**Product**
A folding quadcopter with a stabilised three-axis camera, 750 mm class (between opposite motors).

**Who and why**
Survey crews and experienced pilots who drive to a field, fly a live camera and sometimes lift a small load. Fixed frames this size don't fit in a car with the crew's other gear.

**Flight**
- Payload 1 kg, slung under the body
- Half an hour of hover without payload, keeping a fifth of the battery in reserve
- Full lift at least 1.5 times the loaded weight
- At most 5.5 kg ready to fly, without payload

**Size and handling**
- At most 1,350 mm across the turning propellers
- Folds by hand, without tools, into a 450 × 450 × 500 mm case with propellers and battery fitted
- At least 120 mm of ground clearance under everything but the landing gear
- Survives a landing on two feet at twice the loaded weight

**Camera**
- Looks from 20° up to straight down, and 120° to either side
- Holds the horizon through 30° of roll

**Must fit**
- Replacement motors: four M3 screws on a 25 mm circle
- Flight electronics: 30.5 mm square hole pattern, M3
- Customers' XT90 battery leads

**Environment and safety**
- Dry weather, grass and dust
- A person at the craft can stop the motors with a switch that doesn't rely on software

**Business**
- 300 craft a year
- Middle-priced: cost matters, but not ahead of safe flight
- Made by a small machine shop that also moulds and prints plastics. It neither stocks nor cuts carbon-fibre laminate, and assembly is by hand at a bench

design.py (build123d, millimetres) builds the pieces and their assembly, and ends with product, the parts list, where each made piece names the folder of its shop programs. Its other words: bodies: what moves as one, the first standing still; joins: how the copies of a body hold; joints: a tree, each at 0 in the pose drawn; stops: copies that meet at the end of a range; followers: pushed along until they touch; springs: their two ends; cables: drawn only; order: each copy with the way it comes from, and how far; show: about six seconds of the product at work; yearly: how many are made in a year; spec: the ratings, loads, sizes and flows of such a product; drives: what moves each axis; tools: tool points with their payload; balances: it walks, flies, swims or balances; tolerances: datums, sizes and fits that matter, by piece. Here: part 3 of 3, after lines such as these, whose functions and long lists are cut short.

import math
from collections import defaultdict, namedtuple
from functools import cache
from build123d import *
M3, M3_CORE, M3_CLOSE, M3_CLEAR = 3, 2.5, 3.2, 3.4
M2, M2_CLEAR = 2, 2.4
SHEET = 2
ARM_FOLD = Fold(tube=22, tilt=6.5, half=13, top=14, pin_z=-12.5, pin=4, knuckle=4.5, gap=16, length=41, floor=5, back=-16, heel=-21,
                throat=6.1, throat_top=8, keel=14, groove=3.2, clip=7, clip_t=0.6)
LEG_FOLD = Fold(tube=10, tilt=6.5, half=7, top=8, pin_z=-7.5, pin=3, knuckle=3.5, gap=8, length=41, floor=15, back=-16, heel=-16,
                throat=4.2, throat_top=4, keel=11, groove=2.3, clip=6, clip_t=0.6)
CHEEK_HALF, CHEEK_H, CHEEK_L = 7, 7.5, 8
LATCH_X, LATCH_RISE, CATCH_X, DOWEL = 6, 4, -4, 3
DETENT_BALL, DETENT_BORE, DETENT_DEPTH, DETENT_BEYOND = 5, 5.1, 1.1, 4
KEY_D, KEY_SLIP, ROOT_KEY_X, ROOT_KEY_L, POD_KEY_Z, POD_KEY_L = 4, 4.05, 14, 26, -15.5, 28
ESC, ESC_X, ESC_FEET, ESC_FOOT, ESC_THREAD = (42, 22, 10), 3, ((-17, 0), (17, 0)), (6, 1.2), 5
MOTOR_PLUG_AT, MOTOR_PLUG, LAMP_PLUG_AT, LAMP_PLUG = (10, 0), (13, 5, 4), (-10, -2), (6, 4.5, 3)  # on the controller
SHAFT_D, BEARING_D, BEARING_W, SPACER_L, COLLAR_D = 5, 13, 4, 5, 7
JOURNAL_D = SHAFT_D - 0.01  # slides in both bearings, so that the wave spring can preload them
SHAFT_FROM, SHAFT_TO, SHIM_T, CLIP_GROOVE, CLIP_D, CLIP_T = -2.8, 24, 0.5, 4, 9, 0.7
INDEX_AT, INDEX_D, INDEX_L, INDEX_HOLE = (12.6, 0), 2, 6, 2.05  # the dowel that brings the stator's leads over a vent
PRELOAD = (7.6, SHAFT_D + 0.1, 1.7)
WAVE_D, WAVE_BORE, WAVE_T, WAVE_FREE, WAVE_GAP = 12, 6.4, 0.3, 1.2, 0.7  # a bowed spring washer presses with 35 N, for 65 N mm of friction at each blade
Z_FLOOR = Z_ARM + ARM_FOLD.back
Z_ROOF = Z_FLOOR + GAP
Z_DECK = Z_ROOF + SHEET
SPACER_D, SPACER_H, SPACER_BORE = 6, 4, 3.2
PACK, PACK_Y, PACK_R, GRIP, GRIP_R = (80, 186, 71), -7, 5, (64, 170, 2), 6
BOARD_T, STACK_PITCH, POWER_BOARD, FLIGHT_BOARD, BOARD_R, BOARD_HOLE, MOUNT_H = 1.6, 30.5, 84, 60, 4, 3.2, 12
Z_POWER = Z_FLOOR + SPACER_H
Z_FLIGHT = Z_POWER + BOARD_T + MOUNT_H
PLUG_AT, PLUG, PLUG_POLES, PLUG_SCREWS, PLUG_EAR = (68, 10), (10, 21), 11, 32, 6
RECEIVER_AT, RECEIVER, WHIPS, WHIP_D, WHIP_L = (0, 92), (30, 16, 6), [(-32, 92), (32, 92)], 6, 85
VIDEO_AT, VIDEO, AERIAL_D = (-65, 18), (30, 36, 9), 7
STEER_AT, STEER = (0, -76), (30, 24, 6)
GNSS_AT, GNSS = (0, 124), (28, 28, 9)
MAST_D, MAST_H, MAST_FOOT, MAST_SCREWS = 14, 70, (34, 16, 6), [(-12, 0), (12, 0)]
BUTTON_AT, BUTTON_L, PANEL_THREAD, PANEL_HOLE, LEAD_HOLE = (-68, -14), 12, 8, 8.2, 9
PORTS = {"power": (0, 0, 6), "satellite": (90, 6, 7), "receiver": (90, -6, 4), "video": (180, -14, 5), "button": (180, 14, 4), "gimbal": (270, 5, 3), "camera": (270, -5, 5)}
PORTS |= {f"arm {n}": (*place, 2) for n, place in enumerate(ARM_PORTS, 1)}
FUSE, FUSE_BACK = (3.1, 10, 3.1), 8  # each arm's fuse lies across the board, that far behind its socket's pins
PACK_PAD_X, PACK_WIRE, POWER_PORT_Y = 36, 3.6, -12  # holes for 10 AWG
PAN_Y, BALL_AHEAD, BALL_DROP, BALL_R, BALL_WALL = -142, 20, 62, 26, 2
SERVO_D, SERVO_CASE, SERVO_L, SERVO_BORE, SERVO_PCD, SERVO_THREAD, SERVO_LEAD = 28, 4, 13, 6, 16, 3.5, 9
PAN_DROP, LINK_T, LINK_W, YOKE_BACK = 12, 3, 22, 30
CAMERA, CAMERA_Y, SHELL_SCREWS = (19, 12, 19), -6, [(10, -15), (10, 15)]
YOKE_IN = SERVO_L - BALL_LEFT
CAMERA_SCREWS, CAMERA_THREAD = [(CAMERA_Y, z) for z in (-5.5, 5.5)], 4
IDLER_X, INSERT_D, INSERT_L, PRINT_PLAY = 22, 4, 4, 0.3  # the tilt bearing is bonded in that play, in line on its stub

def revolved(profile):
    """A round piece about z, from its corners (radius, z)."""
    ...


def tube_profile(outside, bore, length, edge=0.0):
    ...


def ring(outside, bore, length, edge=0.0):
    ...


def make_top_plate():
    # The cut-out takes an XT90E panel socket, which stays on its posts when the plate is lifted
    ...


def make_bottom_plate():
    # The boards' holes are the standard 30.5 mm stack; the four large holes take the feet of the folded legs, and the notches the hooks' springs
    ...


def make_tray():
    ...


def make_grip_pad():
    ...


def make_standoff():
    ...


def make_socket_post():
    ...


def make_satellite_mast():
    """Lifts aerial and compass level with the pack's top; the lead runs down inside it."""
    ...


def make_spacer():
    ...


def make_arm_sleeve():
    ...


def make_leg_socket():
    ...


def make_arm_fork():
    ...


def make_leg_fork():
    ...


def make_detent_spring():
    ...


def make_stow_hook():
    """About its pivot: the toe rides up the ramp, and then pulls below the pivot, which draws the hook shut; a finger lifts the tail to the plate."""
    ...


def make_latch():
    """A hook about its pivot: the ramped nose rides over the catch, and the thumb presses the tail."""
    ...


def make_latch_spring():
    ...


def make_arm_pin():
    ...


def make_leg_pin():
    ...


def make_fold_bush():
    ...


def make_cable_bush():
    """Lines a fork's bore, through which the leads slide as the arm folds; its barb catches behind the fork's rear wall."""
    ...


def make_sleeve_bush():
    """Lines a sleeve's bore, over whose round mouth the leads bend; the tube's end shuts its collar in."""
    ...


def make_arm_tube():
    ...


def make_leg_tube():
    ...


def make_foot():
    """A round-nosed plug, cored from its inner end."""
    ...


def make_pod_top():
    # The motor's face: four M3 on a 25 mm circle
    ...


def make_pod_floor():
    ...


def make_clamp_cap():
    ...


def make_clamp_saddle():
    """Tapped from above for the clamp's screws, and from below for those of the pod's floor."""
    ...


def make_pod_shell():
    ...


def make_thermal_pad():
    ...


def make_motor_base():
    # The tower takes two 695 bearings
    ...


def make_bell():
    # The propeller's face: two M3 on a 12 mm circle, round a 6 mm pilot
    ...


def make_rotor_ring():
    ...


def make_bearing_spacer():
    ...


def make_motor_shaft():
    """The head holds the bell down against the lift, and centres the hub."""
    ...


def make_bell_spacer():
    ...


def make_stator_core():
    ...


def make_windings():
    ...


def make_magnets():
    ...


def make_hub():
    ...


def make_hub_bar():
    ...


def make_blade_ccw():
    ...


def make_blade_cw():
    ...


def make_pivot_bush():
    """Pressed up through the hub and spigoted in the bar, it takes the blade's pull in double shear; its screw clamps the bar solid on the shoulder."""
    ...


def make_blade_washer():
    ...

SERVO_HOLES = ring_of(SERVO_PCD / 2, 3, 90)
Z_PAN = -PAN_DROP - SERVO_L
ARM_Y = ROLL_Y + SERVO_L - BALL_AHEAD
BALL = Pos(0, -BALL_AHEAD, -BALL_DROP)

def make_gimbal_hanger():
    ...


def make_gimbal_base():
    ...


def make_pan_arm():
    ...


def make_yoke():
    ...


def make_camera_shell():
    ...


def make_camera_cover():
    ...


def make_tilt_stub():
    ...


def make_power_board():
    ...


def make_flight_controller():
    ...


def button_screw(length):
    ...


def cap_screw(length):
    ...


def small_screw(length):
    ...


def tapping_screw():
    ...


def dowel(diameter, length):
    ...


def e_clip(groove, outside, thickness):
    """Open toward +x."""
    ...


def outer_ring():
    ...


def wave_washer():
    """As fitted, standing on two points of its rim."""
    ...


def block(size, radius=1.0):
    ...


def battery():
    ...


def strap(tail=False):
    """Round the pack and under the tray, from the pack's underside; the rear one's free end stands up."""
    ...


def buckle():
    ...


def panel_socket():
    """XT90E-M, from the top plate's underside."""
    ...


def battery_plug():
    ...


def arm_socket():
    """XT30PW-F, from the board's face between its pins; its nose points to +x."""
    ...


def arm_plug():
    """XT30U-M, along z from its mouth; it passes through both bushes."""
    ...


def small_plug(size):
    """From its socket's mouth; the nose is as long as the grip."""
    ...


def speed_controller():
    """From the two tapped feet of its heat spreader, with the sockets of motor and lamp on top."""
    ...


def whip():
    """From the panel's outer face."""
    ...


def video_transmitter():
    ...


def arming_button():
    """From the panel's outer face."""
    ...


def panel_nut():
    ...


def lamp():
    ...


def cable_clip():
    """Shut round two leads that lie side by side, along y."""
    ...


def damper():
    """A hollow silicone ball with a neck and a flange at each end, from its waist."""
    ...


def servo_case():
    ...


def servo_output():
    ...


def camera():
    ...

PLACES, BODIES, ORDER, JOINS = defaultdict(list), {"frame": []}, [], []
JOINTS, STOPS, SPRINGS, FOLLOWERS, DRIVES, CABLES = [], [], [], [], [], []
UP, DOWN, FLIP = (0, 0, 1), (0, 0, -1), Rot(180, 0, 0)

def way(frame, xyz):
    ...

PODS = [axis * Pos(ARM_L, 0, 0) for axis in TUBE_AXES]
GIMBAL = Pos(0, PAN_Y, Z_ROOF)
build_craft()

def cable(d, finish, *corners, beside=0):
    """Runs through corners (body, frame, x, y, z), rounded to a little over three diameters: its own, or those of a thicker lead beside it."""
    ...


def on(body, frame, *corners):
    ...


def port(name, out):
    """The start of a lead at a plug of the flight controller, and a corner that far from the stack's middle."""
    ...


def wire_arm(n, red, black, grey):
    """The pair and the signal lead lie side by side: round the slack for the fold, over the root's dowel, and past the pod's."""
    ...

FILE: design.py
def wire_craft():
    world, red, black, grey = Location(), "#8c2420 rubber", "black rubber", "#303034 rubber"
    z_pad, z_port = Z_POWER + BOARD_T, Z_FLIGHT + BOARD_T + 1.2
    for side, colour in ((1, red), (-1, black)):
        (x, y), z = (PLUG_AT[0], PLUG_AT[1] + side * PLUG_POLES / 2), Z_ROOF + 22
        cable(4.4, black, *on("frame", world, (PACK[0] / 2, y, z + 16), (x, y, z + 16), (x, y, z)))
        cable(4.4, colour, *on("frame", world, (x, y, Z_ROOF - PLUG_EAR), (x, y, z_pad + 2.2), (PACK_PAD_X, y, z_pad + 2.2)))
    for n in range(1, 5):
        wire_arm(n, red, black, grey)

    cable(1.8, grey, *port("power", 51), *on("frame", world, (51, POWER_PORT_Y / 2, z_port - 7), (51, POWER_PORT_Y, z_pad + 2), (POWER_BOARD / 2 - 2, POWER_PORT_Y, z_pad + 2)))
    cable(1.6, grey, *port("satellite", 90), *on("frame", world, (*GNSS_AT, z_port), (*GNSS_AT, Z_DECK + MAST_H)))
    for aside, colour in ((-1.25, red), (0, grey), (1.25, black)):
        x = aside - PORTS["receiver"][1]
        cable(1.1, colour, *on("frame", world, (x, FLIGHT_BOARD / 2 - 2, z_port), (x, RECEIVER_AT[1], z_port), (x, RECEIVER_AT[1], Z_FLOOR + RECEIVER[2])))
    for x, y in WHIPS:
        foot = math.copysign(RECEIVER[0] / 2 - 3, x)
        cable(1.1, black, *on("frame", world, (x, y, Z_FLOOR + 3), (x, y, Z_FLOOR + 11), (foot, y, Z_FLOOR + 11), (foot, y, Z_FLOOR + RECEIVER[2])))
    cable(1.6, grey, *port("video", -VIDEO_AT[0]), *on("frame", world, (VIDEO_AT[0], -PORTS["video"][1], Z_FLOOR + VIDEO[2])))
    cable(1.6, grey, *port("button", -BUTTON_AT[0]), *on("frame", world, (*BUTTON_AT, Z_FLOOR + BUTTON_L)))
    cable(1.4, grey, *port("gimbal", -STEER_AT[1]), *on("frame", world, (PORTS["gimbal"][1], STEER_AT[1], Z_FLOOR + STEER[2])))
    for x, colour in ((-1, red), (1, black)):
        y, z = STEER_AT[1] + 6, z_pad + 6
        cable(1.5, colour, *on("frame", world, (x, 2 - POWER_BOARD / 2, z_pad + 2.5), (x, -50, z_pad + 2.5), (x, -60, z), (x, y, z), (x, y, Z_FLOOR + STEER[2])))

    # The gimbal's leads twist in the motors' hollow shafts
    ball, front, inside, outside = GIMBAL * BALL, STEER_AT[1] - STEER[1] / 2, ARM_Y + LINK_T + 4, -YOKE_IN - LINK_T - 4

    def to_hanger(x):
        return on("frame", world, (x, front, Z_FLOOR + 3), (x, front - 8, Z_FLOOR + 3), (x, front - 18, Z_ROOF - 3.5)) + on("frame", GIMBAL, (x, 17, -3.5))

    def to_roll(x):
        return on("frame", GIMBAL, (x, 0, -3.5)) + on("camera pan", GIMBAL, (x, 0, Z_PAN - 12), (x, inside, Z_PAN - 12))

    def to_tilt(x, z):
        return on("camera pan", GIMBAL, (x, inside, z - BALL_DROP)) + on("camera roll", ball, (x, YOKE_BACK - 2.2, z), (-9, YOKE_BACK - 2.2, z), (-15, YOKE_BACK - 6, z), (outside, YOKE_BACK - 6, z))

    def to_camera(y, z):
        return on("camera roll", ball, (outside, y, z)) + on("camera tilt", ball, (-CAMERA[0] / 2, y, z))

    cable(1, black, *to_hanger(6.5), *on("frame", GIMBAL, (0, SERVO_LEAD, -3.5), (0, SERVO_LEAD, -PAN_DROP)))
    cable(1, black, *to_hanger(8), *to_roll(-1.8), *on("camera pan", GIMBAL, (-1.8, inside, SERVO_LEAD - BALL_DROP), (-1.1, ARM_Y, SERVO_LEAD - BALL_DROP)))
    cable(1, black, *to_hanger(9.5), *to_roll(-0.6), *to_tilt(-0.6, 1.2), *on("camera roll", ball, (outside, SERVO_LEAD, 1.2), (-YOKE_IN, SERVO_LEAD, 1.2)))
    cable(1, black, *to_hanger(11), *to_roll(0.6), *to_tilt(0.6, 0), *to_camera(0, 0))  # inertial sensor
    cable(1, black, *port("camera", 55), *on("frame", world, (12.5, front - 10, Z_ROOF - 3.5)), *on("frame", GIMBAL, (12.5, 15, -3.5)), *to_roll(1.8), *to_tilt(1.8, -1.2), *to_camera(-1.2, -1.2))


wire_craft()


def copies(name, piece):
    return [place * piece for place in PLACES[name]]


if __name__ == "__main__":
    assembly = Compound(children=[
        *copies("Bottom plate", make_bottom_plate()),  # Bottom plate
        *copies("Top plate", make_top_plate()),  # Top plate
        *copies("Tray", make_tray()),  # Tray
        *copies("Grip pad", make_grip_pad()),  # Grip pad
        *copies("Frame standoff", make_standoff()),  # Frame standoff
        *copies("Pod standoff", make_standoff()),  # Pod standoff
        *copies("Socket post", make_socket_post()),  # Socket post
        *copies("Satellite mast", make_satellite_mast()),  # Satellite mast
        *copies("Spacer", make_spacer()),  # Spacer
        *copies("Arm fork", make_arm_fork()),  # Arm fork
        *copies("Arm sleeve", make_arm_sleeve()),  # Arm sleeve
        *copies("Arm pin", make_arm_pin()),  # Arm pin
        *copies("Fold bush", make_fold_bush()),  # Fold bush
        *copies("Cable bush", make_cable_bush()),  # Cable bush
        *copies("Sleeve bush", make_sleeve_bush()),  # Sleeve bush
        *copies("Stow hook", make_stow_hook()),  # Stow hook
        *copies("Arm latch", make_latch()),  # Arm latch
        *copies("Leg latch", make_latch()),  # Leg latch
        *copies("Latch spring", make_latch_spring()),  # Latch spring
        *copies("Arm tube", make_arm_tube()),  # Arm tube
        *copies("Clamp cap", make_clamp_cap()),  # Clamp cap
        *copies("Clamp saddle", make_clamp_saddle()),  # Clamp saddle
        *copies("Pod top", make_pod_top()),  # Pod top
        *copies("Pod floor", make_pod_floor()),  # Pod floor
        *copies("Pod shell", make_pod_shell()),  # Pod shell
        *copies("Thermal pad", make_thermal_pad()),  # Thermal pad
        *copies("Leg fork", make_leg_fork()),  # Leg fork
        *copies("Leg socket", make_leg_socket()),  # Leg socket
        *copies("Leg pin", make_leg_pin()),  # Leg pin
        *copies("Detent spring", make_detent_spring()),  # Detent spring
        *copies("Leg tube", make_leg_tube()),  # Leg tube
        *copies("Foot", make_foot()),  # Foot
        *copies("Motor base", make_motor_base()),  # Motor base
        *copies("Bearing spacer", make_bearing_spacer()),  # Bearing spacer
        *copies("Motor shaft", make_motor_shaft()),  # Motor shaft
        *copies("Bell spacer", make_bell_spacer()),  # Bell spacer
        *copies("Bell", make_bell()),  # Bell
        *copies("Rotor ring", make_rotor_ring()),  # Rotor ring
        *copies("Hub", make_hub()),  # Hub
        *copies("Hub bar", make_hub_bar()),  # Hub bar
        *copies("Blade CCW", make_blade_ccw()),  # Blade CCW
        *copies("Blade CW", make_blade_cw()),  # Blade CW
        *copies("Pivot bush", make_pivot_bush()),  # Pivot bush
        *copies("Blade washer", make_blade_washer()),  # Blade washer
        *copies("Gimbal hanger", make_gimbal_hanger()),  # Gimbal hanger
        *copies("Gimbal base", make_gimbal_base()),  # Gimbal base
        *copies("Pan arm", make_pan_arm()),  # Pan arm
        *copies("Yoke", make_yoke()),  # Yoke
        *copies("Camera shell", make_camera_shell()),  # Camera shell
        *copies("Camera cover", make_camera_cover()),  # Camera cover
        *copies("Tilt stub", make_tilt_stub()),  # Tilt stub
        *copies("Power board", make_power_board()),  # Power board
        *copies("Flight controller", make_flight_controller()),  # Flight controller
        *copies("Stator core", make_stator_core()),  # Stator core
        *copies("Stator windings", make_windings()),  # Stator windings
        *copies("Magnet set", make_magnets()),  # Magnet set
        *copies("Bearing outer ring", outer_ring()),  # Bearing outer ring
        *copies("Bearing inner ring", ring(7.6, SHAFT_D, BEARING_W)),  # Bearing inner ring
        *copies("Shaft shim", ring(COLLAR_D, SHAFT_D + 0.05, SHIM_T)),  # Shaft shim
        *copies("Preload spring", ring(*PRELOAD)),  # Preload spring
        *copies("Speed controller", speed_controller()),  # Speed controller
        *copies("Motor plug", small_plug(MOTOR_PLUG)),  # Motor plug
        *copies("Lamp plug", small_plug(LAMP_PLUG)),  # Lamp plug
        *copies("Arm socket", arm_socket()),  # Arm socket
        *copies("Arm plug", arm_plug()),  # Arm plug
        *copies("Arm fuse", block(FUSE, 0.3)),  # Arm fuse
        *copies("Battery", battery()),  # Battery
        *copies("Strap", strap()),  # Strap
        *copies("Rear strap", strap(tail=True)),  # Rear strap
        *copies("Strap buckle", buckle()),  # Strap buckle
        *copies("Power socket", panel_socket()),  # Power socket
        *copies("Battery plug", battery_plug()),  # Battery plug
        *copies("Soft mount", ring(SPACER_D, M3, MOUNT_H)),  # Soft mount
        *copies("Control receiver", block(RECEIVER)),  # Control receiver
        *copies("Video transmitter", video_transmitter()),  # Video transmitter
        *copies("Gimbal controller", block(STEER)),  # Gimbal controller
        *copies("Satellite receiver", block(GNSS, 4)),  # Satellite receiver
        *copies("Arming button", arming_button()),  # Arming button
        *copies("Button nut", panel_nut()),  # Button nut
        *copies("Control aerial", whip()),  # Control aerial
        *copies("Aerial nut", panel_nut()),  # Aerial nut
        *copies("Marker lamp", lamp()),  # Marker lamp
        *copies("Cable clip", cable_clip()),  # Cable clip
        *copies("Damper", damper()),  # Damper
        *copies("Gimbal motor case", servo_case()),  # Gimbal motor case
        *copies("Gimbal motor output", servo_output()),  # Gimbal motor output
        *copies("Camera", camera()),  # Camera
        *copies("Latch dowel", dowel(DOWEL, 2 * CHEEK_HALF)),  # Latch dowel
        *copies("Root dowel", dowel(KEY_D, ROOT_KEY_L)),  # Root dowel
        *copies("Pod dowel", dowel(KEY_D, POD_KEY_L)),  # Pod dowel
        *copies("Stator dowel", dowel(INDEX_D, INDEX_L)),  # Stator dowel
        *copies("Detent ball", Sphere(DETENT_BALL / 2)),  # Detent ball
        *copies("Wave washer M6", wave_washer()),  # Wave washer M6

        *copies("E-clip 2.3", e_clip(LEG_FOLD.groove, LEG_FOLD.clip, LEG_FOLD.clip_t)),  # E-clip 2.3
        *copies("E-clip 3.2", e_clip(ARM_FOLD.groove, ARM_FOLD.clip, ARM_FOLD.clip_t)),  # E-clip 3.2
        *copies("E-clip 4", e_clip(CLIP_GROOVE, CLIP_D, CLIP_T)),  # E-clip 4
        *copies("Insert M3", revolved([(r, z - INSERT_L) for r, z in tube_profile(INSERT_D, M3, INSERT_L)])),  # Insert M3
        *copies("Bright screw M3x6", button_screw(6)),  # Bright screw M3x6
        *copies("Button screw M3x8", button_screw(8)),  # Button screw M3x8
        *copies("Button screw M3x12", button_screw(12)),  # Button screw M3x12
        *copies("Button screw M3x16", button_screw(16)),  # Button screw M3x16
        *copies("Hub screw M3x12", button_screw(12)),  # Hub screw M3x12
        *copies("Hub screw M3x18", button_screw(18)),  # Hub screw M3x18
        *copies("Cap screw M3x10", cap_screw(10)),  # Cap screw M3x10
        *copies("Cap screw M3x22", cap_screw(22)),  # Cap screw M3x22
        *copies("Cap screw M2x5", small_screw(5)),  # Cap screw M2x5
        *copies("Cap screw M2x6", small_screw(6)),  # Cap screw M2x6
        *copies("Tapping screw", tapping_screw()),  # Tapping screw
    ])

CARBON, ALLOY, STRONG_ALLOY, STAINLESS = "phenolic laminate", "aluminium 6061-T6", "aluminium 7075-T6", "stainless steel 303"
SHAFT_STEEL = "stainless steel 420"  # bar as sold, tempered to 850 MPa; the motor shafts are hardened further
PLATE_GREY, BLACK, BLACK_ALLOY, RED_ALLOY, BLACK_STEEL = "#373534 plastic", "#141417 plastic", "#1c1c1f anodised aluminium", "#8c2420 anodised aluminium", "blackened steel"


def made(folder, material, finish, **more):
    return {"folder": folder, "material": material, "finish": finish} | more


def bought(name, finish, grams=None, **more):
    return {"bought": name, "finish": finish} | ({"grams": grams} if grams else {}) | more


def tapped(diameter, pitch, places, start, end):
    return [{"male": False, "d": diameter, "pitch": pitch, "from": [x, y, start], "to": [x, y, end]} for x, y in places]


def panel_thread(start, end):
    return {"male": True, "d": PANEL_THREAD, "pitch": 0.75, "from": [0, 0, start], "to": [0, 0, end]}


STATOR = "wound stator 5006, 24 slots, 300 rpm/V, 22 A, of an outrunner motor"
SERVO = "gimbal motor 2208, hollow shaft, with encoder and driver, 12 V 6 W"
STRAP = "hook-and-loop battery strap, 20 mm webbing with a steel loop"
ROTORS = [f"rotor {n}" for n in range(1, 5)]

product = {
    "name": "Quadcopter",
    "yearly": 300,
    "pieces": {
        "Bottom plate": made("bottom_plate", CARBON, PLATE_GREY),
        "Top plate": made("top_plate", CARBON, PLATE_GREY),
        "Tray": made("tray", CARBON, "#262628 plastic"),
        "Grip pad": made("grip_pad", "rubber EPDM", "black rubber"),
        "Frame standoff": made("standoff", ALLOY, RED_ALLOY),
        "Pod standoff": made("standoff", ALLOY, "aluminium"),
        "Socket post": made("socket_post", ALLOY, BLACK_ALLOY),
        "Satellite mast": made("satellite_mast", "PA12", BLACK),
        "Spacer": made("spacer", "acetal (POM)", BLACK),
        "Arm fork": made("arm_fork", ALLOY, BLACK_ALLOY),
        "Arm sleeve": made("arm_sleeve", ALLOY, BLACK_ALLOY),
        "Arm pin": made("arm_pin", SHAFT_STEEL, "stainless steel"),
        "Fold bush": made("fold_bush", "phosphor bronze", "bronze"),
        "Cable bush": made("cable_bush", "acetal (POM)", BLACK),
        "Sleeve bush": made("sleeve_bush", "acetal (POM)", BLACK),
        "Stow hook": made("stow_hook", STRONG_ALLOY, BLACK_ALLOY),
        "Arm latch": made("latch", STRONG_ALLOY, BLACK_ALLOY),
        "Leg latch": made("latch", STRONG_ALLOY, RED_ALLOY),
        "Latch spring": made("latch_spring", "stainless steel 304", "stainless steel"),
        "Arm tube": made("arm_tube", CARBON, "#242324 plastic"),
        "Clamp cap": made("clamp_cap", ALLOY, BLACK_ALLOY),
        "Clamp saddle": made("clamp_saddle", ALLOY, BLACK_ALLOY),
        "Pod top": made("pod_top", CARBON, PLATE_GREY),
        "Pod floor": made("pod_floor", STRONG_ALLOY, BLACK_ALLOY),
        "Pod shell": made("pod_shell", "PA6", "#16171d plastic"),
        "Thermal pad": made("thermal_pad", "silicone", "grey rubber"),  # ceramic-filled gap-pad sheet, 3 W/m K, tacky on one face
        "Leg fork": made("leg_fork", ALLOY, BLACK_ALLOY),
        "Leg socket": made("leg_socket", ALLOY, BLACK_ALLOY),
        "Leg pin": made("leg_pin", SHAFT_STEEL, "stainless steel"),
        "Detent spring": made("detent_spring", "stainless steel 304", "stainless steel"),
        "Leg tube": made("leg_tube", CARBON, BLACK),
        "Foot": made("foot", "TPE", "black rubber"),
        "Motor base": made("motor_base", ALLOY, "aluminium"),
        "Bearing spacer": made("bearing_spacer", ALLOY, "aluminium"),
        "Motor shaft": made("motor_shaft", SHAFT_STEEL, "stainless steel"),
        "Bell spacer": made("bell_spacer", STAINLESS, "stainless steel"),
        "Bell": made("bell", STRONG_ALLOY, "aluminium"),
        "Rotor ring": made("rotor_ring", "mild steel S235", "#101012 paint"),
        "Hub": made("hub", STRONG_ALLOY, "aluminium"),
        "Hub bar": made("hub_bar", STRONG_ALLOY, "aluminium"),
        "Blade CCW": made("blade_ccw", "PA6-GF30", "#38383b plastic"),
        "Blade CW": made("blade_cw", "PA6-GF30", "#38383b plastic"),
        "Pivot bush": made("pivot_bush", SHAFT_STEEL, "stainless steel"),
        "Blade washer": made("blade_washer", "acetal (POM)", "white plastic"),
        "Gimbal hanger": made("gimbal_hanger", "PA12", BLACK),
        "Gimbal base": made("gimbal_base", "PA12", BLACK),
        "Pan arm": made("pan_arm", "PA12", BLACK),
        "Yoke": made("yoke", "PA12", BLACK),
        "Camera shell": made("camera_shell", "PA12", BLACK),
        "Camera cover": made("camera_cover", "PA12", BLACK),
        "Tilt stub": made("tilt_stub", STAINLESS, "stainless steel"),
        "Power board": made("power_board", "FR4", "black plastic"),
        "Flight controller": made("flight_controller", "FR4", "green plastic"),
        "Stator core": bought(STATOR, "#23201f paint", 35, material="electrical steel"),
        "Stator windings": bought(STATOR, "#6e2a1c paint", 28, material="copper"),
        "Magnet set": bought("rotor magnets of an outrunner motor, 28 arcs N45SH", "nickel", 10, material="neodymium"),
        "Bearing outer ring": bought("BEARING 695", "steel"),
        "Bearing inner ring": bought("BEARING 695", "steel"),
        "Shaft shim": bought("shim washer 5 x 7 x 0.5", "steel", 0.1, material="steel"),
        "Preload spring": bought("crest-to-crest wave spring for a 5 mm shaft, free height 2.8, 13 N/mm", "steel", 0.1, material="steel"),
        "Speed controller": bought("brushless speed controller, 6S 25 V 40 A", BLACK, 30, threads=tapped(M3, 0.5, ESC_FEET, 0, ESC_THREAD)),
        "Motor plug": bought("MR30 plug, three poles, 30 A", "yellow plastic", 1.5),
        "Lamp plug": bought("JST PH plug, two poles, 2 A", "white plastic", 0.2),
        "Arm socket": bought("XT30PW-F board socket, 30 A", "yellow plastic", 1.5),
        "Arm plug": bought("XT30U-M plug, 30 A", "yellow plastic", 1),
        "Arm fuse": bought("surface-mount fuse 30 A 60 V, 10 x 3.1", "white plastic", 0.3),
        "Battery": bought("lithium polymer battery 6S 22.2 V 16 Ah 15C, with protection, thermistor and balance lead", "#1d2028 plastic", 2100),
        "Strap": bought(STRAP, "#141416 fabric", 8, material="fabric"),
        "Rear strap": bought(STRAP, "#141416 fabric", 10, material="fabric"),
        "Strap buckle": bought(STRAP, BLACK_STEEL, 1.5, material="steel"),
        "Power socket": bought("XT90E-M panel socket, 90 A", BLACK, 12),
        "Battery plug": bought("XT90-S anti-spark plug, 90 A", BLACK, 9),
        "Soft mount": bought("anti-vibration standoff M3 x 12, tapped at both ends", "black rubber", 1,
                             threads=tapped(M3, 0.5, [(0, 0)], 0, 5.5) + tapped(M3, 0.5, [(0, 0)], MOUNT_H, MOUNT_H - 5.5)),
        "Control receiver": bought("2.4 GHz diversity control receiver module, 5 V 0.5 W", BLACK, 6),
        "Control aerial": bought("2.4 GHz sleeve dipole aerial for a panel, M8 x 0.75, with coaxial lead", BLACK, 6, threads=[panel_thread(0, -SHEET - 3)]),
        "Aerial nut": bought("panel nut M8 x 0.75", "nickel", 0.8, material="brass", threads=tapped(PANEL_THREAD, 0.75, [(0, 0)], 0, 2)),
        "Video transmitter": bought("5.8 GHz video transmitter module with stub aerial, 12 V 6 W", BLACK_ALLOY, 28),
        "Gimbal controller": bought("three-axis gimbal controller module, 12 V 1 W", BLACK, 9),
        "Satellite receiver": bought("GNSS receiver module with compass, 5 V 0.3 W", BLACK, 15),
        "Arming button": bought("latching push button switch with LED, M8 x 0.75, 5 V", BLACK, 4, threads=[panel_thread(3, -SHEET)]),
        "Button nut": bought("panel nut M8 x 0.75", "nickel", 0.8, material="brass", threads=tapped(PANEL_THREAD, 0.75, [(0, 0)], 0, 2)),
        "Marker lamp": bought("LED marker lamp for an 8 mm hole, 25 V 0.5 W", "#1a1416 plastic", 2),
        "Cable clip": bought("self-adhesive cable clip, 10 x 10", BLACK, 0.4, material="PA6"),
        "Damper": bought("gimbal damper ball", "black rubber", 0.6, material="silicone"),
        "Gimbal motor case": bought(SERVO, BLACK_ALLOY, 14, threads=tapped(M2, 0.4, SERVO_HOLES, 0, SERVO_THREAD)),
        "Gimbal motor output": bought(SERVO, BLACK_ALLOY, 16, threads=tapped(M2, 0.4, SERVO_HOLES, SERVO_L, SERVO_L - SERVO_THREAD)),
        "Camera": bought("micro FPV camera 19 mm with M12 lens and inertial sensor, 12 V 1.5 W", "#0c1020 plastic", 12,
                         threads=[{"male": False, "d": M2, "pitch": 0.4, "from": [CAMERA[0] / 2, y, z], "to": [CAMERA[0] / 2 - CAMERA_THREAD, y, z]} for y, z in CAMERA_SCREWS]),
        "Latch dowel": bought("hardened dowel ISO 8734 3 x 14", "steel", 0.8, material="steel"),
        "Root dowel": bought("ISO2338 4x26", BLACK_STEEL),
        "Pod dowel": bought("ISO2338 4x28", "steel"),
        "Stator dowel": bought("ISO2338 2x6", "steel"),
        "Detent ball": bought("BALL 5", "steel"),
        "Wave washer M6": bought(f"light curved spring washer {WAVE_BORE} x {WAVE_D} x {WAVE_T}, free height {WAVE_FREE}, 70 N/mm", "stainless steel", 0.2, material="spring steel"),
        "E-clip 2.3": bought("DIN6799 2.3", BLACK_STEEL),
        "E-clip 3.2": bought("DIN6799 3.2", BLACK_STEEL),
        "E-clip 4": bought("DIN6799 4", BLACK_STEEL),
        "Insert M3": bought("INSERT M3x4", "brass"),
        "Bright screw M3x6": bought("ISO7380 M3x6", "stainless steel"),
        "Button screw M3x8": bought("ISO7380 M3x8", BLACK_STEEL),
        "Button screw M3x12": bought("ISO7380 M3x12", BLACK_STEEL),
        "Button screw M3x16": bought("ISO7380 M3x16", BLACK_STEEL),
        "Hub screw M3x12": bought("ISO7380 M3x12", BLACK_STEEL),
        "Hub screw M3x18": bought("ISO7380 M3x18", "stainless steel"),
        "Cap screw M3x10": bought("ISO4762 M3x10", BLACK_STEEL),
        "Cap screw M3x22": bought("ISO4762 M3x22", BLACK_STEEL),
        "Cap screw M2x5": bought("ISO4762 M2x5", BLACK_STEEL),
        "Cap screw M2x6": bought("ISO4762 M2x6", BLACK_STEEL),
        "Tapping screw": bought("TAPPING 2.2x9.5", BLACK_STEEL),
    },
    "bodies": BODIES,
    # Every screw in metal is set with threadlocker, and each rotor is balanced with putty inside its bell; no join or step lists them
    # "glue" is tape under the radios, the gimbal controller, the clips and the pads, and retaining compound or adhesive elsewhere
    "joins": JOINS,
    "joints": JOINTS,
    "stops": STOPS,
    "springs": SPRINGS,
    "followers": FOLLOWERS,
    "drives": DRIVES,
    "cables": CABLES,
    "order": ORDER,
    "tolerances": {"Motor shaft": {"features": [{"at": [JOURNAL_D / 2, 0, BEARING_W / 2], "size": "h5"}]}},
    "balances": True,
    "tools": [{"on": "Bottom plate-1", "at": [0, 0, Z_FLOOR - SHEET], "payload_kg": 1}],
    "show": [
        {"move": {name: 360 for name in ROTORS}, "seconds": 1},
        {"move": {name: 1440 for name in ROTORS} | {"camera pan": 70, "camera tilt": 30}, "seconds": 1.3, "steady": True},
        {"move": {name: 2520 for name in ROTORS} | {"camera pan": -80, "camera roll": 20, "camera tilt": 45}, "seconds": 1.3, "steady": True},
        {"move": {name: 3600 for name in ROTORS} | {"camera pan": 0, "camera roll": -20, "camera tilt": 90}, "seconds": 1.3, "steady": True},
        {"move": {name: 4320 for name in ROTORS} | {"camera roll": 0, "camera tilt": 0}, "seconds": 1.1, "steady": True},
    ],
    "spec": {"grams": 4800, "volts": 22.2, "watts": 490, "run_hours": 0.5, "mates": [["Motor base-1", "PCD 25"], ["Flight controller-1", "holes 30.5"]],
             "loads": [{"on": f"Hub-{n}", "newtons": 30, "way": way(pod, UP)} for n, pod in enumerate(PODS, 1)]},
}
